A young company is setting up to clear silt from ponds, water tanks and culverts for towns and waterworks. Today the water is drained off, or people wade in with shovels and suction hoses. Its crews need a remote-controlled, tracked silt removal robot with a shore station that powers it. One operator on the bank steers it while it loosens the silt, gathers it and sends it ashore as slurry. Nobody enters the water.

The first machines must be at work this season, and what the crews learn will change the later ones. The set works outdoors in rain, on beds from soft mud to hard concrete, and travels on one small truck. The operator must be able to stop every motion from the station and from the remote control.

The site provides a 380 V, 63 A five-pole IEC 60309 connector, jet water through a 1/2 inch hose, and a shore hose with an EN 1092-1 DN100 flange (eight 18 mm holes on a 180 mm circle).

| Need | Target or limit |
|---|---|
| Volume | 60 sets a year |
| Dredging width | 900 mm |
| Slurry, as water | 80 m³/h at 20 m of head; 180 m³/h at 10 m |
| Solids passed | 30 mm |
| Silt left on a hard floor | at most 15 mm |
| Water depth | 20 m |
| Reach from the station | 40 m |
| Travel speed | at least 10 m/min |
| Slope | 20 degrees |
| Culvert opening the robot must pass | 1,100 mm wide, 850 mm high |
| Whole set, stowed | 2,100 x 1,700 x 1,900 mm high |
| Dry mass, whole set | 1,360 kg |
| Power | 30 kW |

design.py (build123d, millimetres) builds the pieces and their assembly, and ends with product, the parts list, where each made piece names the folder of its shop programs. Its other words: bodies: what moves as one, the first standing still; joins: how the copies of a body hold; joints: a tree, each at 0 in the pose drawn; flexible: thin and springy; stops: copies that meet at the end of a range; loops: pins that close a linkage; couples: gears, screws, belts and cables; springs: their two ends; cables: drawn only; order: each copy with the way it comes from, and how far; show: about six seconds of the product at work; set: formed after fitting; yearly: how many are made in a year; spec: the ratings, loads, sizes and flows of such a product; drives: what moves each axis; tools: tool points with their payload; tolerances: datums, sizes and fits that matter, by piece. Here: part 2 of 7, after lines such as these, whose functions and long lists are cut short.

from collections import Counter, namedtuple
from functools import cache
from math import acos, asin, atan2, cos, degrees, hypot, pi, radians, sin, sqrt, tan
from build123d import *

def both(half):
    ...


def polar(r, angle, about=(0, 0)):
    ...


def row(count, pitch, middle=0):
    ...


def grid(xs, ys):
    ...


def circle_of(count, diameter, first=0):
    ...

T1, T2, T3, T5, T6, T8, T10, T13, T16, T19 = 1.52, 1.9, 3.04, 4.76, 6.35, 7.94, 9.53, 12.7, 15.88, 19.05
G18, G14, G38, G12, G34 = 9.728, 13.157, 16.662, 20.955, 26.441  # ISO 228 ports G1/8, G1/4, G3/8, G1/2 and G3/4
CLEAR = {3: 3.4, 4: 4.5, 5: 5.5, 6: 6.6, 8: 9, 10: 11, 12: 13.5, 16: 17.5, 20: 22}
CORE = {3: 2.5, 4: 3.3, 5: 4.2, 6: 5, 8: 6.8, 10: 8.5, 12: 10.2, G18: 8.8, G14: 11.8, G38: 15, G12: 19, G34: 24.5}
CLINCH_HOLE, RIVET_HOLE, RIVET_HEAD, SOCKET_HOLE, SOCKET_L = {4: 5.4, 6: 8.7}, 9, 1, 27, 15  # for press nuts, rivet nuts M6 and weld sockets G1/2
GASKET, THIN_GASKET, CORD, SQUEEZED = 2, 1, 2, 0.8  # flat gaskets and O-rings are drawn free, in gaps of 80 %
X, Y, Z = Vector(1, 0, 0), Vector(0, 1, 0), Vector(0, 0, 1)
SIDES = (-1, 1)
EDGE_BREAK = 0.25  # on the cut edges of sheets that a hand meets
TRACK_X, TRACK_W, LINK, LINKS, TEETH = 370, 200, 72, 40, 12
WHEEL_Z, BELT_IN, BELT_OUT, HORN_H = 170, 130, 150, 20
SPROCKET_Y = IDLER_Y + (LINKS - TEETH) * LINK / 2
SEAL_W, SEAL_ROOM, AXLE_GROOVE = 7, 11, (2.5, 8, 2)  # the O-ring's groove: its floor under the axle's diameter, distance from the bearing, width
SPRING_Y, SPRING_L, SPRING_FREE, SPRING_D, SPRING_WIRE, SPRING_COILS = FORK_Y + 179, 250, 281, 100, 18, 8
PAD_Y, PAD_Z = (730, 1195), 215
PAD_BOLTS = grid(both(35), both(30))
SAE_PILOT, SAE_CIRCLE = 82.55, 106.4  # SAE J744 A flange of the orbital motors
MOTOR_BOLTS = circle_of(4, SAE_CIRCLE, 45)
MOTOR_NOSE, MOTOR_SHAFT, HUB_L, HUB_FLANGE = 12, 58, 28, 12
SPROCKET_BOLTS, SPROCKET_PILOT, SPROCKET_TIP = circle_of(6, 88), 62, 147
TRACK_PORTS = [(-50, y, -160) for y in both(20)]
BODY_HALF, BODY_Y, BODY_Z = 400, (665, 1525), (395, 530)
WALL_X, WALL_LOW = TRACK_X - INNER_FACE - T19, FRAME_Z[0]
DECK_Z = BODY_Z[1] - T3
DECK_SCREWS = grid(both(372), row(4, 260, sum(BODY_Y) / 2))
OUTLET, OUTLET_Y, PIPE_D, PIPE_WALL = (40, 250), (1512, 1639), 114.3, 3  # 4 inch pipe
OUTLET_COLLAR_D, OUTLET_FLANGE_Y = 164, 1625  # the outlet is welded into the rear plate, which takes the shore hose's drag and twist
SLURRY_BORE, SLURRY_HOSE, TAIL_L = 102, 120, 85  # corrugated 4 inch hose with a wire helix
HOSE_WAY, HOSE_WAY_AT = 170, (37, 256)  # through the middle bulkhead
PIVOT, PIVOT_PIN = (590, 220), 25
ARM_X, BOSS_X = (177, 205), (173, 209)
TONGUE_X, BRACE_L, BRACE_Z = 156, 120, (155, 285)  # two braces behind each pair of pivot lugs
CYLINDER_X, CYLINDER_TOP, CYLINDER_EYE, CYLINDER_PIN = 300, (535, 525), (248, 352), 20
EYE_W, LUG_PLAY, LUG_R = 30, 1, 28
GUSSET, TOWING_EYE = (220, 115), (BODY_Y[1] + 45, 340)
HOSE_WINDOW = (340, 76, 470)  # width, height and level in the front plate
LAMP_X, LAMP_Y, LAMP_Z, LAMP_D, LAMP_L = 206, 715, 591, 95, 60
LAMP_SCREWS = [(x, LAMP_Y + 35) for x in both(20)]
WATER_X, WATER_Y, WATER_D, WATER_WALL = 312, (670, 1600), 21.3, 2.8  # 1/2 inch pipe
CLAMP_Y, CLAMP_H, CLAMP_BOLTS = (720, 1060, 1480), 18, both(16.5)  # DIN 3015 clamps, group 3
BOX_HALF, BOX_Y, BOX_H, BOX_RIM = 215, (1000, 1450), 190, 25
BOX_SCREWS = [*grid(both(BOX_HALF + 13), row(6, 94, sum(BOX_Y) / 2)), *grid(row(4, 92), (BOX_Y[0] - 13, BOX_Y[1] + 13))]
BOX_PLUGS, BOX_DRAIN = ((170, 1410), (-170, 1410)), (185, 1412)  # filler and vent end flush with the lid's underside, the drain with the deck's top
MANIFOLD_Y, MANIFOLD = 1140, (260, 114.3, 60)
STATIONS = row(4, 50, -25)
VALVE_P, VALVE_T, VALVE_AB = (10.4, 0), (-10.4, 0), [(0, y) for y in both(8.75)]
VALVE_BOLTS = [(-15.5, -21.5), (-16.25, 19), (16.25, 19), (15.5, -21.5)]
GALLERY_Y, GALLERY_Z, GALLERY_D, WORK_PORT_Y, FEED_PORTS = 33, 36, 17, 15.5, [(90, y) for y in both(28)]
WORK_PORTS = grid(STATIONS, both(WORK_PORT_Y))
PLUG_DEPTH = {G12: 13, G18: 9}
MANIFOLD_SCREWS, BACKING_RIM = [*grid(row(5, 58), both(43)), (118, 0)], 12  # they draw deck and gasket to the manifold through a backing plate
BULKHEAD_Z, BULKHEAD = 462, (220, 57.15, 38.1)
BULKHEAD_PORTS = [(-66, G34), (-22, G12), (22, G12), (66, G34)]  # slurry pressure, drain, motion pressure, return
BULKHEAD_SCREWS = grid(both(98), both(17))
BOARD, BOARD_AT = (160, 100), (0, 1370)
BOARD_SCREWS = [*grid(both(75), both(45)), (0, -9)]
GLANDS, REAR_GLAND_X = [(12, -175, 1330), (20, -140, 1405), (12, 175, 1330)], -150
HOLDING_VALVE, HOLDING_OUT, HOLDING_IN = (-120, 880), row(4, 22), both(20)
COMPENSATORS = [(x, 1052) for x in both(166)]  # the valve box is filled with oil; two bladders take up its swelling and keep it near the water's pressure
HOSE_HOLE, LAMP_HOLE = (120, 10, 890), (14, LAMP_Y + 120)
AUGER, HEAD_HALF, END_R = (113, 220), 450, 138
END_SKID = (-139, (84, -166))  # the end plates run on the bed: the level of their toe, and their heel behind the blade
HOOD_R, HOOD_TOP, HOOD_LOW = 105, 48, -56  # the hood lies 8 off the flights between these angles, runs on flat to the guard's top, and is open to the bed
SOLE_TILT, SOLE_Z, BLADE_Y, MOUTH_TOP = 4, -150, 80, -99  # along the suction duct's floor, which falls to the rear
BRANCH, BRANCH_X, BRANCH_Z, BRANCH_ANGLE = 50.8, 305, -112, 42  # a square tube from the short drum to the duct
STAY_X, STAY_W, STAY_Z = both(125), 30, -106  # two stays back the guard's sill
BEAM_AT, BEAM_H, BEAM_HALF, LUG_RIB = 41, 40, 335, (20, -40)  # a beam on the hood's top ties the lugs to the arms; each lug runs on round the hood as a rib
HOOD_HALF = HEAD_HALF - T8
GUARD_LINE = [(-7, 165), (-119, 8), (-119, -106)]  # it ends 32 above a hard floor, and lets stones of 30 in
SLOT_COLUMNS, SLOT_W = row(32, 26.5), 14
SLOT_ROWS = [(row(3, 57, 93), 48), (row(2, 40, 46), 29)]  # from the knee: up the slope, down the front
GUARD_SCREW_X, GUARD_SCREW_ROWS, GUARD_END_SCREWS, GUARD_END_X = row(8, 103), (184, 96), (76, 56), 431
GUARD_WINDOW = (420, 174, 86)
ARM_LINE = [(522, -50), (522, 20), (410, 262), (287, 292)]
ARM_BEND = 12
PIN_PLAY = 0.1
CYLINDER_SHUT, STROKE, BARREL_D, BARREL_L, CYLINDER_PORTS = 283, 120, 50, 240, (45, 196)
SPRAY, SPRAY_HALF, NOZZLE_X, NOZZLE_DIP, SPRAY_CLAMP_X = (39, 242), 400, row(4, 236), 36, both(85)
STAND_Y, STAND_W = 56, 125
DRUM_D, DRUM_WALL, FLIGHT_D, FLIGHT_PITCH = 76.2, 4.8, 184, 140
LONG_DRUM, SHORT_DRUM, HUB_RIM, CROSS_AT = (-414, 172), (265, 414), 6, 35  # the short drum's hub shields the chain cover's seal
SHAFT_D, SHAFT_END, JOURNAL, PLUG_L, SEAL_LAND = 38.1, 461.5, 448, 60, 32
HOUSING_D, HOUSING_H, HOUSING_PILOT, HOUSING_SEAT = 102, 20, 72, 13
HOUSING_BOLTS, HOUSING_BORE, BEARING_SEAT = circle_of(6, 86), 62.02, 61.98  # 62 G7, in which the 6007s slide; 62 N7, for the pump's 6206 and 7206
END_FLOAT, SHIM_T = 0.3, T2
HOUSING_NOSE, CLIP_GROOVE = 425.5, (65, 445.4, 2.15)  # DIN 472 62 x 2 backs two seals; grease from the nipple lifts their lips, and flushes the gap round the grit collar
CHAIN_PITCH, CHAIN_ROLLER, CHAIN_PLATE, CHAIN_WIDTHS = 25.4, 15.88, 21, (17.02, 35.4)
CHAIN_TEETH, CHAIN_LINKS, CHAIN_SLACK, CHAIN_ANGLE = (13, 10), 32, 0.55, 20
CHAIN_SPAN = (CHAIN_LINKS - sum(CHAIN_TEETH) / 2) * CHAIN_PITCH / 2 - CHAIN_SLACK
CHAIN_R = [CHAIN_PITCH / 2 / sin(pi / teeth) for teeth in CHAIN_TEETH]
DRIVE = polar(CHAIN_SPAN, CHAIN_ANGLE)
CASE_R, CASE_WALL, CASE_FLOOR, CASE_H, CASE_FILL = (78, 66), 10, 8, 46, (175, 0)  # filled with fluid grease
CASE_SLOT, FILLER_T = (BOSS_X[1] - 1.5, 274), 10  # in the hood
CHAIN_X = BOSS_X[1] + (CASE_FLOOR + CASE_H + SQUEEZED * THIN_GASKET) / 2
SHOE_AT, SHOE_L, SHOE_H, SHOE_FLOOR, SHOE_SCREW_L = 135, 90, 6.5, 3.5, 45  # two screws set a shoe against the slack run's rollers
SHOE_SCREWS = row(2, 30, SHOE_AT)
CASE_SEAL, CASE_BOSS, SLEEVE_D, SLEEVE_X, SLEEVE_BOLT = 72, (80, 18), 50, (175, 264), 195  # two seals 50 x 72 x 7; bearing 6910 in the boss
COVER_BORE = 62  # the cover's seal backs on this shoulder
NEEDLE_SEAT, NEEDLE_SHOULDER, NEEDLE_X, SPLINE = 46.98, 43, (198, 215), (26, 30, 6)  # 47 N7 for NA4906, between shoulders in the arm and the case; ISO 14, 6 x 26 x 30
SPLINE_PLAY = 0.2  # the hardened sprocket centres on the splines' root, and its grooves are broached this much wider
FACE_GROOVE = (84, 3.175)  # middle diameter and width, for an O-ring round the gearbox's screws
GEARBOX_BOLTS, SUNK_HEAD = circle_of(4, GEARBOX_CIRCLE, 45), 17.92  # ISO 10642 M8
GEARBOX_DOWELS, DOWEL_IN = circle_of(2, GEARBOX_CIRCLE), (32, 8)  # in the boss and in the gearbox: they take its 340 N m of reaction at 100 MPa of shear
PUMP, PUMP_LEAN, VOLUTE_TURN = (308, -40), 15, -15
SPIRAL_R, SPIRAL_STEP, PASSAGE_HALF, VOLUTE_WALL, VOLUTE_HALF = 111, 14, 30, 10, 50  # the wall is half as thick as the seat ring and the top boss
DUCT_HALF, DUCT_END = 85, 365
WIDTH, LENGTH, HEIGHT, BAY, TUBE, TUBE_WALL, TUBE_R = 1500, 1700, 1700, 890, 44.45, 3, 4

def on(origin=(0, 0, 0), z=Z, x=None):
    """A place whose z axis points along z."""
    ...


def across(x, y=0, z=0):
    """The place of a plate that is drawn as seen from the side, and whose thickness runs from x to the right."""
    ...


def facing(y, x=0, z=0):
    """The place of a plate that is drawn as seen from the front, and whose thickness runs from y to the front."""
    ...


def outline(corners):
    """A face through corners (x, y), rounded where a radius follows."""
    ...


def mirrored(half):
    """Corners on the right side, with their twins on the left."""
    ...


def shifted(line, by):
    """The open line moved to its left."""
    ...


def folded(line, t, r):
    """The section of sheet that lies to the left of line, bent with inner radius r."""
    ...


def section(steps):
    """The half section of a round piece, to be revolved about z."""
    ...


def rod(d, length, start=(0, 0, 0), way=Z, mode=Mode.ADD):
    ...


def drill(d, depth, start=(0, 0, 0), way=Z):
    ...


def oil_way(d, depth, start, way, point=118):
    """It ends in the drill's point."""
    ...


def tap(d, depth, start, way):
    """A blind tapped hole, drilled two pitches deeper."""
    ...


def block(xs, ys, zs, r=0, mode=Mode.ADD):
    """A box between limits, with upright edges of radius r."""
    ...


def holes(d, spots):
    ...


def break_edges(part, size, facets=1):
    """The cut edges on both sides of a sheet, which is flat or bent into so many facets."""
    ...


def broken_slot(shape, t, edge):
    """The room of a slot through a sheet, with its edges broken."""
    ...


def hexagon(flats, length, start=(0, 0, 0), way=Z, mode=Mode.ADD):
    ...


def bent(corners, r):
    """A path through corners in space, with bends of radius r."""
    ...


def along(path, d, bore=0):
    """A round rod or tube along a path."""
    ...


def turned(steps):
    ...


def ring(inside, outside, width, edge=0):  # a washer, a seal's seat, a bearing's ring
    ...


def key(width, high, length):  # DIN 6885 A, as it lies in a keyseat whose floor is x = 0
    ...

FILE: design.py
@cache
def make_spring_spigot():
    """It centres an end of the recoil spring."""
    with BuildPart() as part:
        with BuildSketch():
            Circle(SPRING_D / 2 - SPRING_WIRE - 2)
            holes(CLEAR[20], [(0, 0)])
        extrude(amount=T8)
    return part.part


@cache
def make_recoil_spring():
    return ring(SPRING_D - 2 * SPRING_WIRE, SPRING_D, SPRING_L)


@cache
def make_sprocket():
    step = 360 / TEETH
    with BuildPart() as part:
        with BuildSketch():
            Circle(BELT_IN - 0.2)
            with PolarLocations(0, TEETH):
                add(outline([(BELT_IN - 6, -17), (SPROCKET_TIP, -7, 4), (SPROCKET_TIP, 7, 4), (BELT_IN - 6, 17)]))
            holes(SPROCKET_PILOT + 0.5, [(0, 0)])
            holes(CLEAR[10], SPROCKET_BOLTS)
            holes(36, circle_of(6, 176, step))
        extrude(amount=T19)
    return part.part


SPROCKET_HUB = [(32, 0, 1), (58, 0, 1), (58, HUB_L - HUB_FLANGE), (112, HUB_L - HUB_FLANGE, 1), (112, HUB_L, 1), (SPROCKET_PILOT, HUB_L), (SPROCKET_PILOT, MOTOR_SHAFT + 1, 1), (32, MOTOR_SHAFT + 1)]


@cache
def make_sprocket_hub():
    with BuildPart() as part:
        revolve(section(SPROCKET_HUB), Axis.Z)
        block((0, 19.3), both(5), (0, MOTOR_SHAFT + 1), mode=Mode.SUBTRACT)  # DIN 6885 keyway 10
        for x, y in SPROCKET_BOLTS:
            drill(10, HUB_FLANGE, (x, y, HUB_L), -Z)
    return part.part


@cache
def make_track_motor():
    with BuildPart() as part:
        block(both(52), both(52), (-20, 0), 14)
        rod(SAE_PILOT, 6)
        rod(82, 70, (0, 0, -20), -Z)
        rod(104, 45, (0, 0, -90), -Z)
        block(both(48), both(48), (-180, -135), 22)
        for x, y, z in TRACK_PORTS:
            rod(22, 30, (x + 5, y, z), -X)
        for x, y in MOTOR_BOLTS:
            drill(CLEAR[12], 20, (x, y, 0), -Z)
        drill(40.1, 66, (0, 0, 6), -Z)
    return part.part


@cache
def make_track_motor_shaft():
    with BuildPart() as part:
        revolve(section([(0, -59.9), (40, -59.9), (40, MOTOR_NOSE), (31.97, MOTOR_NOSE), (31.97, MOTOR_NOSE + MOTOR_SHAFT, 1), (0, MOTOR_NOSE + MOTOR_SHAFT)]), Axis.Z)
        add(Pos(11, 0, MOTOR_NOSE + 6) * key(9.96, 8, 45))
        drill(8, 20, Z * (MOTOR_NOSE + MOTOR_SHAFT), -Z)
    return part.part


# ======== Chassis


@cache
def make_right_chassis_side():
    line = [(WALL_X, WALL_LOW), (WALL_X, BODY_Z[0]), (BODY_HALF, BODY_Z[0]), (BODY_HALF, DECK_Z), (BODY_HALF - 44, DECK_Z)]
    front, rear = BODY_Y[0] + T8, BODY_Y[1] - T5
    with BuildPart() as part:
        extrude(facing(rear) * folded(line, T5, 5), amount=rear - front)
        extrude(across(0) * outline([(SPROCKET_Y - 150, 0), (rear + 10, 0), (rear + 10, 245), (SPROCKET_Y - 80, 245, 30)]), amount=WALL_X + 1, mode=Mode.SUBTRACT)
        with BuildSketch(Plane(across(WALL_X, sum(PAD_Y) / 2, 265))):
            RectangleRounded(320, 180, 40)  # lets the silt out
        extrude(amount=-T5, mode=Mode.SUBTRACT)
        for y in PAD_Y:
            for u, v in PAD_BOLTS:
                drill(CLEAR[12], T5, (WALL_X, y + u, PAD_Z + v), -X)
        for x, y in DECK_SCREWS:
            if x > 0:
                drill(CLINCH_HOLE[6], T5, (x, y, DECK_Z), -Z)
    return part.part


@cache
def make_left_chassis_side():
    with BuildPart() as part:
        add(mirror(make_right_chassis_side(), Plane.YZ, mode=Mode.PRIVATE))
    return part.part


def body_section(low):
    return [(WALL_X, low), (WALL_X, BODY_Z[0], 5), (BODY_HALF, BODY_Z[0], 5 + T5), (BODY_HALF, DECK_Z, 5 + T5)]


@cache
def make_chassis_front(edge=EDGE_BREAK):
    with BuildPart() as part:
        with BuildSketch():
            add(outline(mirrored([(TONGUE_X, 300, 80), (TONGUE_X, WALL_LOW, 8), *body_section(WALL_LOW)])))
            with Locations((0, HOSE_WINDOW[2])):
                SlotOverall(*HOSE_WINDOW[:2], mode=Mode.SUBTRACT)
        extrude(amount=T8)
        break_edges(part, edge)
    return part.part


@cache
def make_chassis_rear(edge=EDGE_BREAK):
    with BuildPart() as part:
        with BuildSketch():
            add(outline(mirrored([(125, 165, 30), (125, 235, 10), *body_section(235)])))
            holes(PIPE_D + 0.4, [OUTLET])
            with Locations((0, BULKHEAD_Z)):
                SlotOverall(176, 44, mode=Mode.SUBTRACT)
                holes(CLEAR[8], BULKHEAD_SCREWS)
            holes(20.5, [(REAR_GLAND_X, BULKHEAD_Z)])
            holes(90, [(x, 325) for x in both(165)] + [(x, BULKHEAD_Z) for x in both(315)])  # they let the silt out
        extrude(amount=T5)
        break_edges(part, edge)
    return part.part


@cache
def make_chassis_bulkhead():
    half = WALL_X - T5
    with BuildPart() as part:
        with BuildSketch():
            add(outline(mirrored([(half, WALL_LOW + 5), (half, DECK_Z, 10)])))
            holes(HOSE_WAY, [HOSE_WAY_AT])
            with Locations((0, 445)):
                RectangleRounded(400, 110, 30, mode=Mode.SUBTRACT)
            for x, wide in ((-146, 144), (180, 76)):
                with Locations((x, 260)):
                    RectangleRounded(wide, 190, 30, mode=Mode.SUBTRACT)
        extrude(amount=T5)
    return part.part


def eye_plate(centre, r, foot):
    """The outline from the two ends of a foot round a circle."""
    def touch(p, turn):
        away = hypot(p[0] - centre[0], p[1] - centre[1])
        return degrees(atan2(p[1] - centre[1], p[0] - centre[0]) + turn * acos(r / away))
    a, b = touch(foot[0], -1), touch(foot[1], 1)
    first, last = polar(r, a, centre), polar(r, b, centre)
    nose = Edge.make_three_point_arc(last, polar(r, b + (a - b) % 360 / 2, centre), first)
    face = Face(Wire([Edge.make_line(first, foot[0]), Edge.make_line(*foot), Edge.make_line(foot[1], last), nose]))
    return face if face.normal_at().Z > 0 else -face


@cache
def make_pivot_lug():
    back = BODY_Y[0] - PIVOT[0]
    with BuildPart() as part:
        with BuildSketch():
            add(eye_plate((0, 0), 34, [(back, -70), (back, 90)]))
            holes(PIVOT_PIN, [(0, 0)])
        extrude(amount=T10)
    return part.part


@cache
def make_cylinder_lug():
    back = BODY_Y[0] - CYLINDER_TOP[0]
    with BuildPart() as part:
        with BuildSketch():
            add(eye_plate((0, 0), LUG_R, [(back, BODY_Z[0] + 12 - CYLINDER_TOP[1]), (back, -6)]))
            holes(CYLINDER_PIN, [(0, 0)])
            holes(18, [(85, -50)])  # for a lifting shackle
        extrude(amount=T10)
    return part.part


@cache
def make_gusset():
    """It carries a cylinder lug's pull into the chassis side."""
    length, high = GUSSET
    with BuildPart() as part:
        extrude(outline([(0, 0), (length, 0), (length, 12, 4), (12, high, 4), (0, high)]), amount=T5)
    return part.part


@cache
def make_pivot_brace():
    """It carries the pivot lugs' thrust into the chassis side."""
    wide = WALL_X - T5 - TONGUE_X
    with BuildPart() as part:
        extrude(outline([(0, 8), (8, 0), (wide, 0), (wide, 14, 4), (14, BRACE_L, 4), (0, BRACE_L)]), amount=T6 / 2, both=True)
    return part.part


@cache
def make_towing_eye():
    with BuildPart() as part:
        with BuildSketch():
            add(eye_plate((0, 0), 30, [(-45, 50), (-45, -50)]))
            holes(28, [(0, 0)])
        extrude(amount=T10)
    return part.part


def pipe(d, wall, length):
    with BuildPart() as part:
        with BuildSketch():
            Circle(d / 2)
            holes(d - 2 * wall, [(0, 0)])
        extrude(amount=length)
    return part.part


@cache
def make_outlet_pipe():
    return pipe(PIPE_D, PIPE_WALL, OUTLET_Y[1] - OUTLET_Y[0])


@cache
def make_outlet_collar():
    """It doubles the rear plate round the outlet."""
    return pipe(OUTLET_COLLAR_D, (OUTLET_COLLAR_D - PIPE_D - 0.4) / 2, T5)


@cache
def make_hose_tail():
    barbs = [step for z in row(4, 15, TAIL_L - 36) for step in ((SLURRY_BORE, z), (SLURRY_BORE + 2, z))]
    with BuildPart() as part:
        revolve(section([(PIPE_D - 2 * PIPE_WALL, 0), (PIPE_D, 0), (PIPE_D, 8), (SLURRY_BORE, 18), *barbs, (SLURRY_BORE - 2, TAIL_L), (SLURRY_BORE - 6, TAIL_L), (SLURRY_BORE - 6, 16)]), Axis.Z)
    return part.part


@cache
def make_outlet_flange():  # EN 1092-1 DN100
    with BuildPart() as part:
        with BuildSketch():
            Circle(110)
            holes(PIPE_D + 0.4, [(0, 0)])
            holes(18, circle_of(8, 180, 22.5))
        extrude(amount=T19)
    return part.part


def in_manifold(spots):
    return [(x, y + MANIFOLD_Y) for x, y in spots]


def in_board(spots):
    return [(x + BOARD_AT[0], y + BOARD_AT[1]) for x, y in spots]


def deck_openings(level):
    """The window under the manifold's ports, and its screws."""
    with Locations((0, level)):
        with Locations((sum(STATIONS) / 4, 0)):
            RectangleRounded(182, 62, 12, mode=Mode.SUBTRACT)
        holes(34, FEED_PORTS)
        holes(CLEAR[8], MANIFOLD_SCREWS)


@cache
def make_manifold_gasket():
    with BuildPart() as part:
        with BuildSketch():
            RectangleRounded(*MANIFOLD[:2], 2)
            deck_openings(0)
        extrude(amount=THIN_GASKET)
    return part.part


@cache
def make_manifold_backing():
    with BuildPart() as part:
        with BuildSketch():
            with Locations((-BACKING_RIM / 2, 0)):
                RectangleRounded(MANIFOLD[0] + BACKING_RIM, MANIFOLD[1], 10)
            deck_openings(0)
        extrude(amount=T8)
    return part.part


DECK_NUTS = BOX_SCREWS + [(side * WATER_X + x, y) for side in SIDES for x in CLAMP_BOLTS for y in CLAMP_Y] + [(side * LAMP_X + x, y) for side in SIDES for x, y in LAMP_SCREWS]


@cache
def make_deck():
    with BuildPart() as part:
        with BuildSketch():
            with Locations((0, sum(BODY_Y) / 2)):
                RectangleRounded(2 * BODY_HALF - 12, BODY_Y[1] - BODY_Y[0], 6)
            deck_openings(MANIFOLD_Y)
            holes(CLEAR[6], DECK_SCREWS + [(HOLDING_VALVE[0] + x, HOLDING_VALVE[1]) for x in both(30)])
            holes(CLINCH_HOLE[6], DECK_NUTS)
            for size, *spot in GLANDS:
                holes(size + 0.5, [tuple(spot)])
            holes(LAMP_HOLE[0], [(x, LAMP_HOLE[1]) for x in both(LAMP_X)])
            holes(HOSE_HOLE[0], [HOSE_HOLE[1:]])
            holes(20.5, COMPENSATORS)
            holes(SOCKET_HOLE, [BOX_DRAIN])
            holes(4.2, in_board(BOARD_SCREWS))
        extrude(amount=T3)
    return part.part


@cache
def make_box_shell(edge=EDGE_BREAK):
    """The valve box's top and sides."""
    with BuildPart() as part:
        extrude(facing(BOX_Y[1]) * folded(mirrored([(BOX_HALF, T5), (BOX_HALF, BOX_H)]), T3, 3), amount=BOX_Y[1] - BOX_Y[0])
        for spot in BOX_PLUGS:
            drill(SOCKET_HOLE, T3, (*spot, BOX_H), -Z)
        break_edges(part, edge, 3)
    return part.part


@cache
def make_box_end():
    with BuildPart() as part:
        extrude(outline(mirrored([(BOX_HALF - T3, T5), (BOX_HALF - T3, BOX_H - T3, 3)])), amount=T3)
    return part.part


def box_frame(thick):
    """The sealing land: one closed ring under all four walls."""
    middle, length = sum(BOX_Y) / 2, BOX_Y[1] - BOX_Y[0]
    with BuildPart() as part:
        with BuildSketch():
            with Locations((0, middle)):
                RectangleRounded(2 * (BOX_HALF + BOX_RIM), length + 2 * BOX_RIM, 10)
                RectangleRounded(2 * BOX_HALF - 16, length - 22, 6, mode=Mode.SUBTRACT)
            holes(CLEAR[6], BOX_SCREWS)
        extrude(amount=thick)
    return part.part


@cache
def make_box_flange():
    return box_frame(T5)


@cache
def make_box_gasket():
    return box_frame(GASKET)


def manifold_holes():
    """(diameter, depth, mouth, way, thread of its plug) of the oil ways."""
    length, width, high = MANIFOLD
    ways = []
    for side, port, feed in zip(SIDES, (VALVE_T, VALVE_P), FEED_PORTS):
        ways += [(GALLERY_D, length / 2 + 1, (end * length / 2, side * GALLERY_Y, GALLERY_Z), -X * end, G12) for end in SIDES]
        for x in STATIONS:
            ways.append((6.8, width / 2 + 5, (x + port[0], side * width / 2, GALLERY_Z), -Y * side, G18))
            ways.append((6, high - GALLERY_Z, (x + port[0], 0, high), -Z, 0))
        ways.append((10, GALLERY_Z, (*feed, 0), Z, 0))
    ways += [(CORE[G38], 22, (x, y, 0), Z, 0) for x, y in WORK_PORTS]
    return ways + [(6, high - 16, (x, y, high), -Z, 0) for x in STATIONS for _, y in VALVE_AB]


@cache
def make_valve_manifold():
    length, width, high = MANIFOLD
    with BuildPart() as part:
        block(both(length / 2), both(width / 2), (0, high))
        for d, depth, mouth, way, plug in manifold_holes():
            oil_way(d, depth, mouth, way, 140 if way.Z else 118)
            if plug:
                tap(plug, PLUG_DEPTH[plug], mouth, way)
        for size, spots in ((G38, WORK_PORTS), (G12, FEED_PORTS)):
            for x, y in spots:
                tap(size, 14, (x, y, 0), Z)
        for x in STATIONS:
            for u, v in VALVE_BOLTS:
                tap(5, 11, (x + u, v, high), -Z)
        for x, y in MANIFOLD_SCREWS:
            tap(8, 16, (x, y, 0), Z)
    return part.part


@cache
def make_solenoid_valve():  # ISO 4401-03, two coils
    with BuildPart() as part:
        block(both(23), both(36), (0, 43), 3)
        for side in SIDES:
            rod(44, 58, (0, side * 36, 23), Y * side)
            rod(28, 14, (0, side * 94, 23), Y * side)
            block(both(14), sorted((side * 42, side * 70)), (40, 76), 3)
        for x, y in VALVE_BOLTS:
            drill(5.3, 43, (x, y, 0))
        for x, y in (VALVE_P, VALVE_T, *VALVE_AB):
            drill(6, 23, (x, y, 0))
    return part.part


@cache
def make_pressure_compensator():
    with BuildPart() as part:
        revolve(section([(0, -11), (20, -11), (20, 0), (34, 0), (34, 10), (76, 18), (76, 175, 10), (0, 175)]), Axis.Z)
        drill(10, 140, (0, 0, -11))
    return part.part


@cache
def make_holding_valve():
    with BuildPart() as part:
        block(both(45), both(25), (-50, 0), 4)
        for x in both(30):
            drill(6, 14, (x, 0, 0), -Z)
        for x in HOLDING_OUT:
            rod(17, 20, (x, -25, -32), -Y)
        for x in HOLDING_IN:
            rod(20, 20, (x, 25, -32), Y)
    return part.part


@cache
def make_hose_bulkhead():
    length, width, thick = BULKHEAD
    with BuildPart() as part:
        block(both(length / 2), both(width / 2), (0, thick))
        for x, thread in BULKHEAD_PORTS:
            drill(thread, thick, (x, 0, 0))
        for x, y in BULKHEAD_SCREWS:
            tap(8, 15, (x, y, 0), Z)
    return part.part


@cache
def make_driver_board():
    with BuildPart() as part:
        with BuildSketch():
            Rectangle(*BOARD)
            holes(3.2, BOARD_SCREWS)
        extrude(amount=1.6)
    return part.part


@cache
def make_lamp_housing():
    with BuildPart() as part:
        revolve(section([(0, -LAMP_L), (56, -LAMP_L), (LAMP_D - 3, -44), (LAMP_D - 3, -12), (LAMP_D, -12), (LAMP_D, 0, 3), (78, 0), (78, -6), (0, -6)]), Axis.Z)
        hexagon(15, 14, (0, 0, -LAMP_L), -Z)  # its cord grip
        for side in SIDES:
            rod(18, 8, (side * (LAMP_D / 2 + 1), 0, -35), -X * side)
            drill(6, 12, (side * (LAMP_D / 2 + 1), 0, -35), -X * side)
    return part.part


@cache
def make_lamp_face():
    with BuildPart() as part:
        rod(78, 2, (0, 0, -6))
    return part.part


@cache
def make_lamp_lenses():
    with BuildPart() as part:
        for x, y in [(0, 0), *circle_of(6, 46)]:
            add(Pos(x, y) * Solid.revolve(section([(0, -4), (16, -4), (15, -1.5), (9, 0.5), (0, 1)]), 360, Axis.Z))
        for x, y in circle_of(6, 46):
            rod(1, 23, (0, 0, -3.4), (x, y, 0))
    return part.part


@cache
def make_lamp_bracket():
    half, high = LAMP_D / 2 + 1 + T3, LAMP_Z - BODY_Z[1]
    with BuildPart() as part:
        extrude(facing(14) * folded([(-half, high + 14), (-half, 0), (half, 0), (half, high + 14)], T3, 3), amount=28)
        drill(CLEAR[6], 2 * half, (-half, 0, high), X)
        for x, _ in LAMP_SCREWS:
            drill(CLEAR[6], T3, (x, 0, 0))
    return part.part


@cache
def make_clamp_half():
    """The pipe lies along y at z = 0."""
    with BuildPart() as part:
        block(both(25), both(15), (0.3, CLAMP_H), 3)
        drill(WATER_D, 30, (0, -15, 0), Y)
        for x in CLAMP_BOLTS:
            drill(CLEAR[6], CLAMP_H, (x, 0, 0))
    return part.part


@cache
def make_clamp_plate():
    with BuildPart() as part:
        with BuildSketch():
            RectangleRounded(50, 30, 3)
            holes(CLEAR[6], [(x, 0) for x in CLAMP_BOLTS])
        extrude(amount=T3)
    return part.part


WATER_PATH, WATER_BEND = [(-WATER_X, WATER_Y[0], 0), (-WATER_X, WATER_Y[1], 0), (WATER_X, WATER_Y[1], 0), (WATER_X, WATER_Y[0], 0)], 65


@cache
def make_water_pipe():
    with BuildPart() as part:
        add(along(bent(WATER_PATH, WATER_BEND), WATER_D, WATER_D - 2 * WATER_WALL))
        drill(15.5, WATER_D, (0, WATER_Y[1], 0), Y)
    return part.part


PIPE_SOCKET = [(7, -2.5), (10, -2.5), (10, 0), (16, 0, 0.5), (16, 22, 0.5), (10, 22), (10, 10), (8.5, 10), (8.5, 6), (7, 6)]


@cache
def make_pipe_socket():
    with BuildPart() as part:
        revolve(section(PIPE_SOCKET), Axis.Z)
    return part.part


@cache
def make_water_tail():
    with BuildPart() as part:
        hexagon(24, 10)
        rod(20, 36)
        rod(15.4, 3.5, way=-Z)
        drill(13, 40, (0, 0, -4))
    return part.part


# ======== Head

PUMP_IN_HEAD = on((0, *PUMP), (0, sin(radians(PUMP_LEAN)), cos(radians(PUMP_LEAN))))
SOLE = Rot(X=-SOLE_TILT)
PIVOT_IN_HEAD = (PIVOT[0] - AUGER[0], PIVOT[1] - AUGER[1])
EYE_IN_HEAD = (CYLINDER_EYE[0] - AUGER[0], CYLINDER_EYE[1] - AUGER[1])


def from_pump(y, z):
    return tuple((PUMP_IN_HEAD * Pos(0, y, z)).position)[1:]


def meets_hood(level):
    """The pump's y at which a plane square to its shaft meets the hood."""
    axis = PUMP_IN_HEAD.inverse().position
    return axis.Y + sqrt(HOOD_R**2 - (level - axis.Z) ** 2)


def facet(k):
    """The guard's slope (0) or front (1): y runs from the knee, z outward."""
    way = (Vector(0, *GUARD_LINE[2 * k]) - Vector(0, *GUARD_LINE[1])).normalized()
    x = X * (1 - 2 * k)
    return on((0, *GUARD_LINE[1]), x.cross(way), x)


def guard_screws():
    spots = lambda k: [(x, GUARD_SCREW_ROWS[k]) for x in GUARD_SCREW_X] + [(x, GUARD_END_SCREWS[k]) for x in both(GUARD_END_X)]
    return [place for k in (0, 1) for place in over(facet(k), spots(k))]


@cache
def make_guard(edge=EDGE_BREAK):
    with BuildPart() as part:
        extrude(across(-HEAD_HALF) * folded(GUARD_LINE, T5, 6), amount=2 * HEAD_HALF)
        break_edges(part, edge, 2)
        with Locations(*guard_screws()):
            Hole(CLEAR[6] / 2, T5)
        for k, (rows, length) in enumerate(SLOT_ROWS):
            slot = broken_slot(Face.make_rect(SLOT_W, length), T5, edge)
            with Locations(*over(facet(k), grid(SLOT_COLUMNS, rows), -T5)):
                add(slot, mode=Mode.SUBTRACT)
    return part.part


@cache
def make_guard_frame():
    half = GUARD_WINDOW[0]
    with BuildPart() as part:
        extrude(across(-HOOD_HALF) * folded(shifted(GUARD_LINE, T5), T6, 8), amount=2 * HOOD_HALF)
        for k in (0, 1):
            with BuildSketch(Plane(facet(k))):
                add(outline(mirrored([(half, -5), (half, GUARD_WINDOW[1 + k], 8)])))
            extrude(amount=-14, mode=Mode.SUBTRACT)
        with Locations(*guard_screws()):
            Hole(3, T5 + T6)
    return part.part


def hood_section(thick):
    """The roll and its flat top, which runs to the guard frame."""
    way, back, radii = Vector(0, *polar(1, HOOD_TOP + 90)), Plane(facet(0) * Pos(0, 0, -T5 - T6)), (HOOD_R - T5, HOOD_R - T5 + thick)
    length = min((back.origin - Vector(0, *polar(r, HOOD_TOP))).dot(back.z_dir) / way.dot(back.z_dir) for r in radii)
    Circle(radii[1])
    Circle(radii[0], mode=Mode.SUBTRACT)
    add(outline([(0, 0), polar(400, HOOD_LOW), polar(400, HOOD_TOP)]), mode=Mode.INTERSECT)
    add(Rot(Z=HOOD_TOP) * outline([(radii[0], 0), (radii[1], 0), (radii[1], length), (radii[0], length)]))


def on_top(out, up):
    """A point so far out from the hood's flat top, and so far up it."""
    return polar(up, HOOD_TOP + 90, polar(HOOD_R + out, HOOD_TOP))


def less_hood():
    """Takes the hood and its beam out of a plate's sketch."""
    Circle(HOOD_R, mode=Mode.SUBTRACT)
    add(outline([(0, 0), on_top(0, 0), on_top(0, BEAM_AT), on_top(BEAM_H, BEAM_AT), on_top(BEAM_H, 200), on_top(-HOOD_R, 200)]), mode=Mode.SUBTRACT)


BEAM_EDGE = on_top(BEAM_H, BEAM_AT + T13)


def case_slot():
    """Where the chain case passes the hood."""
    inner, half, lean = HOOD_R - T5, CASE_R[0] + 1, radians(HOOD_TOP - CHAIN_ANGLE)
    up = (half - inner * sin(lean)) / cos(lean)
    return outline([(0, 0), polar(300, CHAIN_ANGLE - degrees(asin(half / inner))), on_top(200, up), on_top(-20, up)])


@cache
def make_hood_shell():
    with BuildPart() as part:
        with BuildSketch(Plane(across(-HOOD_HALF))):
            hood_section(T5)
        extrude(amount=2 * HOOD_HALF)
        extrude(across(CASE_SLOT[0]) * case_slot(), amount=CASE_SLOT[1] - CASE_SLOT[0], mode=Mode.SUBTRACT)
    return part.part


@cache
def make_hood_filler():
    """It shuts the slot in which the chain cover slid onto its sleeve."""
    with BuildPart() as part:
        with BuildSketch():
            hood_section(12)
            add(case_slot(), mode=Mode.INTERSECT)
        extrude(amount=FILLER_T)
    return part.part


def branch_window(middle, slant, top=BRANCH_Z + BRANCH / 2 - TUBE_WALL):
    """The branch duct's bore, in a wall that it meets at a slant."""
    half, low = (BRANCH / 2 - TUBE_WALL) / sin(radians(slant)), BRANCH_Z - BRANCH / 2 + TUBE_WALL
    return Pos(middle, 0) * outline(mirrored([(half, low, 4), (half, top, 4)]))


@cache
def make_scraper_blade():
    top, half = -sqrt(HOOD_R**2 - (BLADE_Y - T6) ** 2), DUCT_HALF - T5
    with BuildPart() as part:
        with BuildSketch():
            add(outline(mirrored([(half, MOUTH_TOP, 6), (half, SOLE_Z), (HOOD_HALF, SOLE_Z), (HOOD_HALF, top)])))
            add(branch_window(BRANCH_X, BRANCH_ANGLE, MOUTH_TOP), mode=Mode.SUBTRACT)
        extrude(amount=T6)
    return part.part


SILL_BACK = GUARD_LINE[2][0] + T5 + T6


@cache
def make_sill_stay():
    blade = (BLADE_Y - T6 + STAY_Z * sin(radians(SOLE_TILT))) / cos(radians(SOLE_TILT))
    with BuildPart() as part:
        block(both(STAY_W / 2), (SILL_BACK, blade), (0, T6))
    return part.part


@cache
def make_hood_beam():
    with BuildPart() as part:
        extrude(outline(mirrored([(BEAM_HALF + 30, 0), (BEAM_HALF + 30, 10), (BEAM_HALF, BEAM_H)])), amount=T13)
    return part.part


@cache
def make_hood_end_plate(edge=EDGE_BREAK):
    top, knee, foot = shifted(GUARD_LINE, T5)
    with BuildPart() as part:
        with BuildSketch():
            Circle(END_R)
            add(outline([(-40, 110), (-117, 0), (-117, -END_R), (-200, 0), (-200, 200), (-40, 200)]), mode=Mode.SUBTRACT)
            add(outline([top, (*knee, 5 + T5), (foot[0], END_SKID[0], 20), (*END_SKID[1], 10), (95, -90), (0, 0), polar(END_R, 72), (22, 140, 6), (8, 162, 5)]))
            add(outline([top, (*knee, 5 + T5), foot, (-200, -END_R), (-200, 200)]), mode=Mode.SUBTRACT)
        extrude(amount=T8)
        break_edges(part, edge)
        drill(HOUSING_PILOT + 0.06, T8)
        for x, y in HOUSING_BOLTS:
            drill(6, T8, (x, y, 0))
    return part.part


@cache
def make_hood_lug():
    rib, end = HOOD_R + LUG_RIB[0], LUG_RIB[1]
    with BuildPart() as part:
        with BuildSketch():
            Circle(rib)
            add(outline([(0, 0), polar(300, end), polar(300, HOOD_TOP)]), mode=Mode.INTERSECT)
            add(outline([(0, 0), polar(rib - 1, 10), EYE_IN_HEAD, BEAM_EDGE]))
            add(eye_plate(EYE_IN_HEAD, LUG_R, [BEAM_EDGE, polar(rib - 1, 10)]))
            less_hood()
            holes(CYLINDER_PIN, [EYE_IN_HEAD])
            holes(18, [(115, 92)])  # for the shackle of a chain that locks the head up
            holes(14, [tuple((Rot(Z=CHAIN_ANGLE) * Pos(*case_screws()[4])).position)])  # the way to a screw of the chain cover
        extrude(amount=T10)
    return part.part


def arm_line():
    return [from_pump(125, -VOLUTE_HALF), *ARM_LINE, BEAM_EDGE]


def arm_plate(drive):
    heel, *bends, toe = arm_line()
    with BuildPart() as part:
        with BuildSketch():
            add(outline([heel, *[(*p, ARM_BEND + T3) for p in bends], toe, (0, 0), from_pump(-230, -VOLUTE_HALF)]))
            less_hood()
            holes(PIVOT_BOSS[1][0] + 0.4, [PIVOT_IN_HEAD])
            if drive:
                holes(DRIVE_BOSS[1][0] + 0.4, [DRIVE])
        extrude(amount=T3)
    return part.part


@cache
def make_left_arm_plate():
    return arm_plate(False)


@cache
def make_right_arm_plate():
    return arm_plate(True)


@cache
def make_arm_rim():
    *line, toe = arm_line()
    end = Vector(*toe) + (Vector(*line[-1]) - Vector(*toe)).normalized() * 3
    with BuildPart() as part:
        extrude(folded([*line, (end.X, end.Y)], T3, ARM_BEND), amount=ARM_X[1] - ARM_X[0] - 2 * T3)
    return part.part


BOSS_L = BOSS_X[1] - BOSS_X[0]
PIVOT_BOSS = [(32, 0, 1), (56, 0, 0.5), (56, BOSS_L, 0.5), (32, BOSS_L, 1)]
PIVOT_BUSH = [(PIVOT_PIN + 0.1, 0, 0.5), (32.06, 0, 0.5), (32.06, BOSS_L, 0.5), (PIVOT_PIN + 0.1, BOSS_L, 0.5)]  # pressing closes its bore by 0.06
DRIVE_BOSS = [(NEEDLE_SHOULDER, 0, 1), (94, 0, 0.5), (94, BOSS_L, 0.5), (NEEDLE_SEAT, BOSS_L, 0.5), (NEEDLE_SEAT, NEEDLE_X[0] - BOSS_X[0]), (NEEDLE_SHOULDER, NEEDLE_X[0] - BOSS_X[0])]

PIVOT_PIN_L, CYLINDER_PIN_L = [width + 2 * (LUG_PLAY + T10) + 0.5 for width in (BOSS_L, EYE_W)]


@cache
def make_pivot_boss():
    return turned(PIVOT_BOSS)


@cache
def make_pivot_bush():
    return turned(PIVOT_BUSH)


@cache
def make_drive_boss():
    with BuildPart() as part:
        revolve(section(DRIVE_BOSS), Axis.Z)
        for x, y in GEARBOX_BOLTS:
            drill(CLEAR[8], BOSS_L, (x, y, 0))
        for x, y in GEARBOX_DOWELS:
            drill(8, BOSS_L, (x, y, 0))
        for z in (0, BOSS_L - SQUEEZED * CORD):
            add(Pos(0, 0, z) * ring(FACE_GROOVE[0] - FACE_GROOVE[1], sum(FACE_GROOVE), SQUEEZED * CORD), mode=Mode.SUBTRACT)
    return part.part


def pin_steps(d, length):
    return [(0, -length), (d - PIN_PLAY, -length, 1), (d - PIN_PLAY, 0), (d + 8, 0), (d + 8, 5, 1), (0, 5)]


def headed_pin(d, length):
    with BuildPart() as part:
        revolve(section(pin_steps(d, length)), Axis.Z)
        tap(8, 16, (0, 0, -length), Z)
    return part.part


@cache
def make_pivot_pin():
    return headed_pin(PIVOT_PIN, PIVOT_PIN_L)


@cache
def make_cylinder_pin():
    return headed_pin(CYLINDER_PIN, CYLINDER_PIN_L)


CYLINDER_L = hypot(CYLINDER_TOP[0] - CYLINDER_EYE[0], CYLINDER_TOP[1] - CYLINDER_EYE[1])


def cylinder_eye():
    rod(44, EYE_W, (-EYE_W / 2, 0, 0), X)
    drill(CYLINDER_PIN, EYE_W, (-EYE_W / 2, 0, 0), X)


@cache
def make_cylinder_barrel():
    with BuildPart() as part:
        rod(28, 30, (0, 0, 12))
        revolve(section([(0, 36), (BARREL_D, 36, 3), (BARREL_D, BARREL_L - 16), (BARREL_D + 4, BARREL_L - 16), (BARREL_D + 4, BARREL_L, 2), (25.06, BARREL_L), (25.06, 205), (40, 205), (40, 45), (0, 45)]), Axis.Z)
        cylinder_eye()
        for z in CYLINDER_PORTS:
            rod(22, 16, (0, 22, z), Y)
            drill(12, 12, (0, 38, z), -Y)
    return part.part


@cache
def make_cylinder_rod():
    """From the eye, toward the barrel along -z."""
    with BuildPart() as part:
        rod(16, 16, (0, 0, -40))
        rod(25, CYLINDER_SHUT - 45 - 40, (0, 0, -40), -Z)
        rod(39.94, 40, (0, 0, 45 - CYLINDER_SHUT))
    return part.part


@cache
def make_cylinder_rod_eye():
    with BuildPart() as part:
        rod(28, 28, (0, 0, -40))
        cylinder_eye()
        drill(16, 19, (0, 0, -40))
    return part.part


BANJO_REACH = 60


@cache
def make_banjo():
    with BuildPart() as part:
        rod(12, 10, way=-Z)
        revolve(section([(0, 0), (24, 0, 3), (24, 18, 3), (0, 18)]), Axis.Z)
        hexagon(17, 6, (0, 0, 18))
        rod(10, 30, (0, 0, 9), X)
        rod(16, BANJO_REACH - 28, (28, 0, 9), X)
    return part.part


@cache
def make_spray_stand():
    high = SPRAY[1] - CLAMP_H - T6 - stand_foot()
    with BuildPart() as part:
        with BuildSketch():
            Rectangle(STAND_W, high, align=(Align.CENTER, Align.MIN))
        extrude(amount=T5)
    return part.part


def stand_foot():
    """The beam's height under the stand's rear face."""
    return BEAM_EDGE[1] - (BEAM_EDGE[0] - STAND_Y) * tan(radians(HOOD_TOP))


@cache
def make_spray_shelf():
    with BuildPart() as part:
        with BuildSketch():
            RectangleRounded(2 * SPRAY_CLAMP_X[1] + 34, 52, 4)
            holes(6, grid(SPRAY_CLAMP_X, CLAMP_BOLTS))
        extrude(amount=T6)
    return part.part


@cache
def make_spray_bar():
    with BuildPart() as part:
        add(Pos(0, 0, -SPRAY_HALF) * pipe(WATER_D, WATER_WALL, 2 * SPRAY_HALF))
        for z in NOZZLE_X:
            drill(10.2, WATER_D, (0, 0, z), X)
    return part.part


@cache
def make_nozzle():
    with BuildPart() as part:
        rod(10, 8, way=-Z)
        hexagon(14, 7)
        revolve(section([(0, 7), (12, 7), (12, 17), (7, 23), (0, 23)]), Axis.Z)
        drill(3, 31, (0, 0, -8))
    return part.part


def elbow(d, ferrule, rise, reach, r):
    """A bent hose tail that rises along z and leaves along x."""
    add(along(bent([(0, 0, 0), (0, 0, rise), (reach - 30, 0, rise)], r), d))
    rod(ferrule, 32, (reach - 32, 0, rise), X)


WATER_ELBOW, LARGE_ELBOW, SWIVEL_ELBOW = (42, 85), (40, 75), {G12: (38, 62), G34: (44, 75)}
SWIVEL = {G12: (27, 13, 21, 14), G34: (32, 22, 31, 20)}  # across flats, tube, ferrule, bend


@cache
def make_water_elbow():
    with BuildPart() as part:
        hexagon(27, 14)
        elbow(14, 21, *WATER_ELBOW, 24)
    return part.part


@cache
def make_large_oil_elbow():
    with BuildPart() as part:
        rod(G34, 12, way=-Z)
        hexagon(32, 10)
        elbow(22, 31, *LARGE_ELBOW, 24)
    return part.part


@cache
def port_adapter(thread):  # ISO 1179 stud, ISO 8434-6 cone
    with BuildPart() as part:
        rod(thread, 30, (0, 0, -12))
        hexagon(SWIVEL[thread][0], 7)
        drill(round(thread) - 10, 30, (0, 0, -12))
    return part.part


@cache
def swivel_elbow(thread):
    """Its swivel nut draws it onto the adapter, whichever way it points."""
    flats, tube, ferrule, bend = SWIVEL[thread]
    with BuildPart() as part:
        hexagon(flats, 14, (0, 0, 8))
        elbow(tube, ferrule, *SWIVEL_ELBOW[thread], bend)
        drill(thread, 18)
    return part.part


# ======== Auger


def drum_tube(ends):
    length = ends[1] - ends[0] - 2 * HUB_RIM
    with BuildPart() as part:
        add(pipe(DRUM_D, DRUM_WALL, length))
        for z in (CROSS_AT - HUB_RIM, length - CROSS_AT + HUB_RIM):
            drill(CLEAR[12], DRUM_D, (0, 0, z), -X)
    return part.part


@cache
def make_long_drum():
    return drum_tube(LONG_DRUM)


@cache
def make_short_drum():
    return drum_tube(SHORT_DRUM)


DRUM_HUB = [(SHAFT_D + 0.3, 0, 1), (75, 0, 0.5), (75, HUB_RIM), (66.4, HUB_RIM), (66.4, PLUG_L, 1), (SHAFT_D + 0.3, PLUG_L, 1)]


@cache
def make_drum_hub():
    with BuildPart() as part:
        revolve(section(DRUM_HUB), Axis.Z)
        drill(12.2, 40, (0, 0, CROSS_AT), -X)  # the shear bolt screws into the far wall
        drill(12, 40, (0, 0, CROSS_AT), X)
    return part.part


def helicoid(corners, left):
    """Half a turn of the section (radius, z) about z."""
    path = Edge.make_helix(FLIGHT_PITCH, FLIGHT_PITCH / 2, DRUM_D / 2, lefthand=left)
    return Solid.sweep(Plane.XZ * outline(corners), Wire([path]), is_frenet=True)


def flight_depth(r):
    """Half the flight's thickness, along the axis."""
    return T5 / 2 * hypot(1, FLIGHT_PITCH / (2 * pi * r))


FLIGHT_RADII = (DRUM_D / 2 + 0.2, 56, FLIGHT_D / 2)


def flight(left):
    with BuildPart() as part:
        add(helicoid([(r, -flight_depth(r)) for r in FLIGHT_RADII] + [(r, flight_depth(r)) for r in FLIGHT_RADII[::-1]], left))
    return part.part


@cache
def make_left_hand_flight():
    return flight(True)


@cache
def make_right_hand_flight():
    return flight(False)


def auger_shaft_steps(start, stock=0):
    """From the outer end inward along -z. The seals' land is hardened, and ground with the journal, 35 k5."""
    length, journal = SHAFT_END - start, SHAFT_END - JOURNAL
    land = [(SHAFT_D, -journal, 0.5)] if stock else [(SHAFT_D, -SEAL_LAND), (38, -SEAL_LAND), (38, -journal, 0.5)]
    return [(0, -length), (SHAFT_D, -length, 1.5), *land, (35.01 + stock, -journal), (35.01 + stock, 0, 1 + stock / 2), (0, 0)]


def auger_shaft(start, bolts):
    with BuildPart() as part:
        revolve(section(auger_shaft_steps(start)), Axis.Z)
        for x in bolts:
            drill(12.2, 40, (-20, 0, x - SHAFT_END), X)
    return part.part


STUB_START, DRIVE_SHAFT_START = -LONG_DRUM[0] - PLUG_L, LONG_DRUM[1] - PLUG_L
DRIVE_SHAFT_BOLTS = (LONG_DRUM[1] - CROSS_AT, SLEEVE_BOLT, SHORT_DRUM[0] + CROSS_AT, SHORT_DRUM[1] - CROSS_AT)


@cache
def make_auger_stub():
    return auger_shaft(STUB_START, [-LONG_DRUM[0] - CROSS_AT])


@cache
def make_auger_drive_shaft():
    return auger_shaft(DRIVE_SHAFT_START, DRIVE_SHAFT_BOLTS)


BEARING_FLOOR, HOUSING_MOUTH = JOURNAL + 14 + END_FLOAT - HEAD_HALF, HOUSING_NOSE - HEAD_HALF
AUGER_HOUSING = [(0, BEARING_FLOOR + 1.7), (50, BEARING_FLOOR + 1.7), (50, BEARING_FLOOR), (HOUSING_BORE, BEARING_FLOOR), (HOUSING_BORE, HOUSING_MOUTH, 0.8), (HOUSING_PILOT, HOUSING_MOUTH, 0.8),
                 (HOUSING_PILOT, SHIM_T), (HOUSING_D, SHIM_T, 0.5), (HOUSING_D, HOUSING_H, 2), (0, HOUSING_H)]
COLLAR_RIM = HOUSING_NOSE - SHORT_DRUM[1] - 2
GRIT_COLLAR = [(SHAFT_D - 0.1, 0, 0.5), (HOUSING_PILOT - 1, 0, 0.5), (HOUSING_PILOT - 1, COLLAR_RIM, 0.5), (61, COLLAR_RIM), (61, COLLAR_RIM + 5.5, 0.5), (SHAFT_D - 0.1, COLLAR_RIM + 5.5, 0.5)]


@cache
def make_auger_bearing_housing():
    with BuildPart() as part:
        revolve(section(AUGER_HOUSING), Axis.Z)
        drill(CLIP_GROOVE[0], CLIP_GROOVE[2], Z * (CLIP_GROOVE[1] - HEAD_HALF))
        drill(6, HOUSING_H)
        for x, y in HOUSING_BOLTS:
            drill(CLEAR[6], HOUSING_H, (x, y, 0))
            drill(11, HOUSING_H, (x, y, HOUSING_SEAT))
    return part.part


@cache
def make_housing_shim():
    """Cut from the sheet, 0.3 to 3.42 thick, that the hood's measured length asks for."""
    with BuildPart() as part:
        with BuildSketch():
            Circle(HOUSING_D / 2)
            holes(HOUSING_PILOT + 0.5, [(0, 0)])
            holes(CLEAR[6], HOUSING_BOLTS)
        extrude(amount=SHIM_T)
    return part.part


@cache
def make_grit_collar():
    return turned(GRIT_COLLAR)


@cache
def make_housing_circlip():
    with BuildPart() as part:
        add(ring(54, CLIP_GROOVE[0], 2))
        block((0, 40), both(6), (0, 2), mode=Mode.SUBTRACT)
    return part.part


def belt_shape(radii, span=CHAIN_SPAN):
    """Round two sprockets: one at the origin, the other along x."""
    a, b = radii
    turn, far = degrees(acos((a - b) / span)), (span, 0)
    return Face(Wire([Edge.make_three_point_arc(polar(a, turn), (-a, 0), polar(a, -turn)), Edge.make_line(polar(a, -turn), polar(b, -turn, far)),
                      Edge.make_three_point_arc(polar(b, -turn, far), (span + b, 0), polar(b, turn, far)), Edge.make_line(polar(b, turn, far), polar(a, turn))]))


# In the case: x along the chain's upper run, z out through the wall
UPPER_RUN = Rot(Z=-degrees(asin((CHAIN_R[0] - CHAIN_R[1]) / CHAIN_SPAN))) * on((0, 0, CHAIN_X - BOSS_X[1]), Y)
SHOE_FACE = CHAIN_R[0] + CHAIN_ROLLER / 2


def case_screws():
    a, b = [r - CASE_WALL / 2 for r in CASE_R]
    turn, far = degrees(acos((a - b) / CHAIN_SPAN)), (CHAIN_SPAN, 0)
    flanks = [polar(a + (b - a) * f, side * turn, (CHAIN_SPAN * f, 0)) for side in SIDES for f in ((0.1, 0.38, 0.86) if side > 0 else (0.1, 0.5, 0.86))]
    return [*flanks, *[polar(a, 180 + t) for t in both(35)], *[polar(b, t, far) for t in both(40)]]


@cache
def make_chain_case():
    with BuildPart() as part:
        with BuildSketch():
            add(belt_shape(CASE_R))
            with Locations((CHAIN_SPAN, 0)):
                holes(NEEDLE_SHOULDER, [(0, 0)])
                holes(CLEAR[8], GEARBOX_BOLTS)
        extrude(amount=CASE_H)
        extrude(Pos(0, 0, CASE_FLOOR) * belt_shape([r - CASE_WALL for r in CASE_R]), amount=CASE_H, dir=Z, mode=Mode.SUBTRACT)
        rod(*CASE_BOSS)
        drill(CASE_SEAL, CASE_H)
        drill(NEEDLE_SEAT, NEEDLE_X[1] - BOSS_X[1], (CHAIN_SPAN, 0, 0))
        with Locations(*[(CHAIN_SPAN + x, y, CASE_FLOOR) for x, y in GEARBOX_BOLTS]):
            Cone(0, SUNK_HEAD / 2, SUNK_HEAD / 2, align=(Align.CENTER, Align.CENTER, Align.MAX), mode=Mode.SUBTRACT)
        for x in SHOE_SCREWS:
            drill(8, CASE_WALL + 2, (UPPER_RUN * Pos(x, 0, CASE_R[0] + 1)).position, -Plane(UPPER_RUN).z_dir)
        for x, y in case_screws():
            tap(5, 11, (x, y, CASE_H), -Z)
    return part.part


@cache
def make_chain_cover():
    with BuildPart() as part:
        with BuildSketch():
            add(belt_shape(CASE_R))
            holes(COVER_BORE, [(0, 0)])
            holes(CLEAR[5], case_screws())
            holes(G14, [CASE_FILL])
        extrude(amount=T8)
        drill(CASE_SEAL, SEAL_W, (0, 0, T8), -Z)
    return part.part


@cache
def make_chain_shoe():
    """It runs between the chain's plates, on its face y = 0."""
    with BuildPart() as part:
        extrude(outline(mirrored([(SHOE_L / 2 - 16, 0, 40), (SHOE_L / 2, SHOE_H - 2), (SHOE_L / 2, SHOE_H)])), amount=T16 / 2, both=True)
        for x in SHOE_SCREWS:
            drill(8.2, SHOE_H, (x - SHOE_AT, SHOE_FLOOR, 0), Y)
    return part.part


@cache
def make_chain_gasket():
    with BuildPart() as part:
        with BuildSketch():
            add(belt_shape(CASE_R))
            add(belt_shape([r - CASE_WALL for r in CASE_R]), mode=Mode.SUBTRACT)
            holes(5.2, case_screws())
        extrude(amount=THIN_GASKET)
    return part.part


def roller_chain(radii, span, roller, plate, widths, tip):
    band = lambda by: belt_shape([r + by for r in radii], span)
    with BuildPart() as part:
        with BuildSketch(*[Plane.XY.offset(z) for z in (widths[0] / 2, -widths[1] / 2)]):
            add(band(plate / 2))
            add(band(-plate / 2), mode=Mode.SUBTRACT)
        extrude(amount=(widths[1] - widths[0]) / 2)
        with BuildSketch():
            add(band(roller / 2))
            add(band(tip + 0.05), mode=Mode.SUBTRACT)
        extrude(amount=widths[0] / 2, both=True)
    return part.part


@cache
def make_chain():
    return roller_chain(CHAIN_R, CHAIN_SPAN, CHAIN_ROLLER, CHAIN_PLATE, CHAIN_WIDTHS, TIP_OVER)


def tooth_gap(r, roller=CHAIN_ROLLER):
    """The gap for one roller, on the +x side: a seat and two flanks."""
    seat = roller / 2 + 0.1
    a, b = polar(seat, 120, (r, 0)), polar(seat, -120, (r, 0))
    far = [polar(roller, 30, a), polar(roller, -30, b)]
    return Face(Wire([Edge.make_three_point_arc(a, (r - seat, 0), b), Edge.make_line(b, far[1]), Edge.make_line(far[1], far[0]), Edge.make_line(far[0], a)]))


TOOTH_HALF, TIP_OVER = 7.9, 6
TEETH_X, TIP_D, SLEEVE_SEAT = [CHAIN_X + x for x in both(TOOTH_HALF)], round(2 * (CHAIN_R[0] + TIP_OVER), 1), [BOSS_X[1] + z for z in (CASE_BOSS[1] - 12, CASE_BOSS[1])]
AUGER_SPROCKET = [(SHAFT_D + 0.1, SLEEVE_X[0], 1), (SLEEVE_D - 0.1, SLEEVE_X[0], 1), (SLEEVE_D - 0.1, SLEEVE_SEAT[0] - 0.5), (SLEEVE_D + 0.01, SLEEVE_SEAT[0]), (SLEEVE_D + 0.01, SLEEVE_SEAT[1]),
                  (55, SLEEVE_SEAT[1]), (55, TEETH_X[0]), (TIP_D, TEETH_X[0], 1.5), (TIP_D, TEETH_X[1], 1.5), (SLEEVE_D - 0.1, TEETH_X[1]), (SLEEVE_D - 0.1, SLEEVE_X[1], 1), (SHAFT_D + 0.1, SLEEVE_X[1], 1)]


@cache
def make_auger_sprocket():
    with BuildPart() as part:
        revolve(section(AUGER_SPROCKET), Axis.Z)
        with BuildSketch(Plane.XY.offset(CHAIN_X)):
            with PolarLocations(0, CHAIN_TEETH[0]):
                add(tooth_gap(CHAIN_R[0]))
        extrude(amount=TOOTH_HALF, both=True, mode=Mode.SUBTRACT)
        drill(12.2, 80, (-40, 0, SLEEVE_BOLT), X)
    return part.part


def splines(z0, z1, play=(0, 0, 0)):  # ISO 14, a sliding fit
    root, tip, width = [size - less for size, less in zip(SPLINE, play)]
    with BuildSketch(Plane.XY.offset(z0), mode=Mode.PRIVATE) as face:
        with PolarLocations(0, 3):
            Rectangle(2 * tip, width)
        Circle(tip / 2, mode=Mode.INTERSECT)
        Circle(root / 2)
    return extrude(face.sketch, amount=z1 - z0, mode=Mode.PRIVATE)


@cache
def make_drive_sprocket():
    with BuildPart() as part:
        with BuildSketch():
            Circle(CHAIN_R[1] + TIP_OVER)
            with PolarLocations(0, CHAIN_TEETH[1]):
                add(tooth_gap(CHAIN_R[1]), mode=Mode.SUBTRACT)
        extrude(amount=TOOTH_HALF, both=True)
        rod(50, TEETH_X[1] - NEEDLE_X[1] - 4, Z * TOOTH_HALF, -Z)
        rod(35, TEETH_X[1] - NEEDLE_X[1], Z * TOOTH_HALF, -Z)
        add(splines(-30, 20, (0, 0, -SPLINE_PLAY)), mode=Mode.SUBTRACT)
    return part.part


@cache
def make_circlip():
    with BuildPart() as part:
        add(ring(28.6, 37, 1.5))
        block((0, 20), both(1.5), (0, 2), mode=Mode.SUBTRACT)
    return part.part


@cache
def make_case_bearing_inner_ring():
    return turned([(50, 0, 0.6), (57, 0), (57, 3), (67, 3), (67, 9), (57, 9), (57, 12), (50, 12, 0.6)])
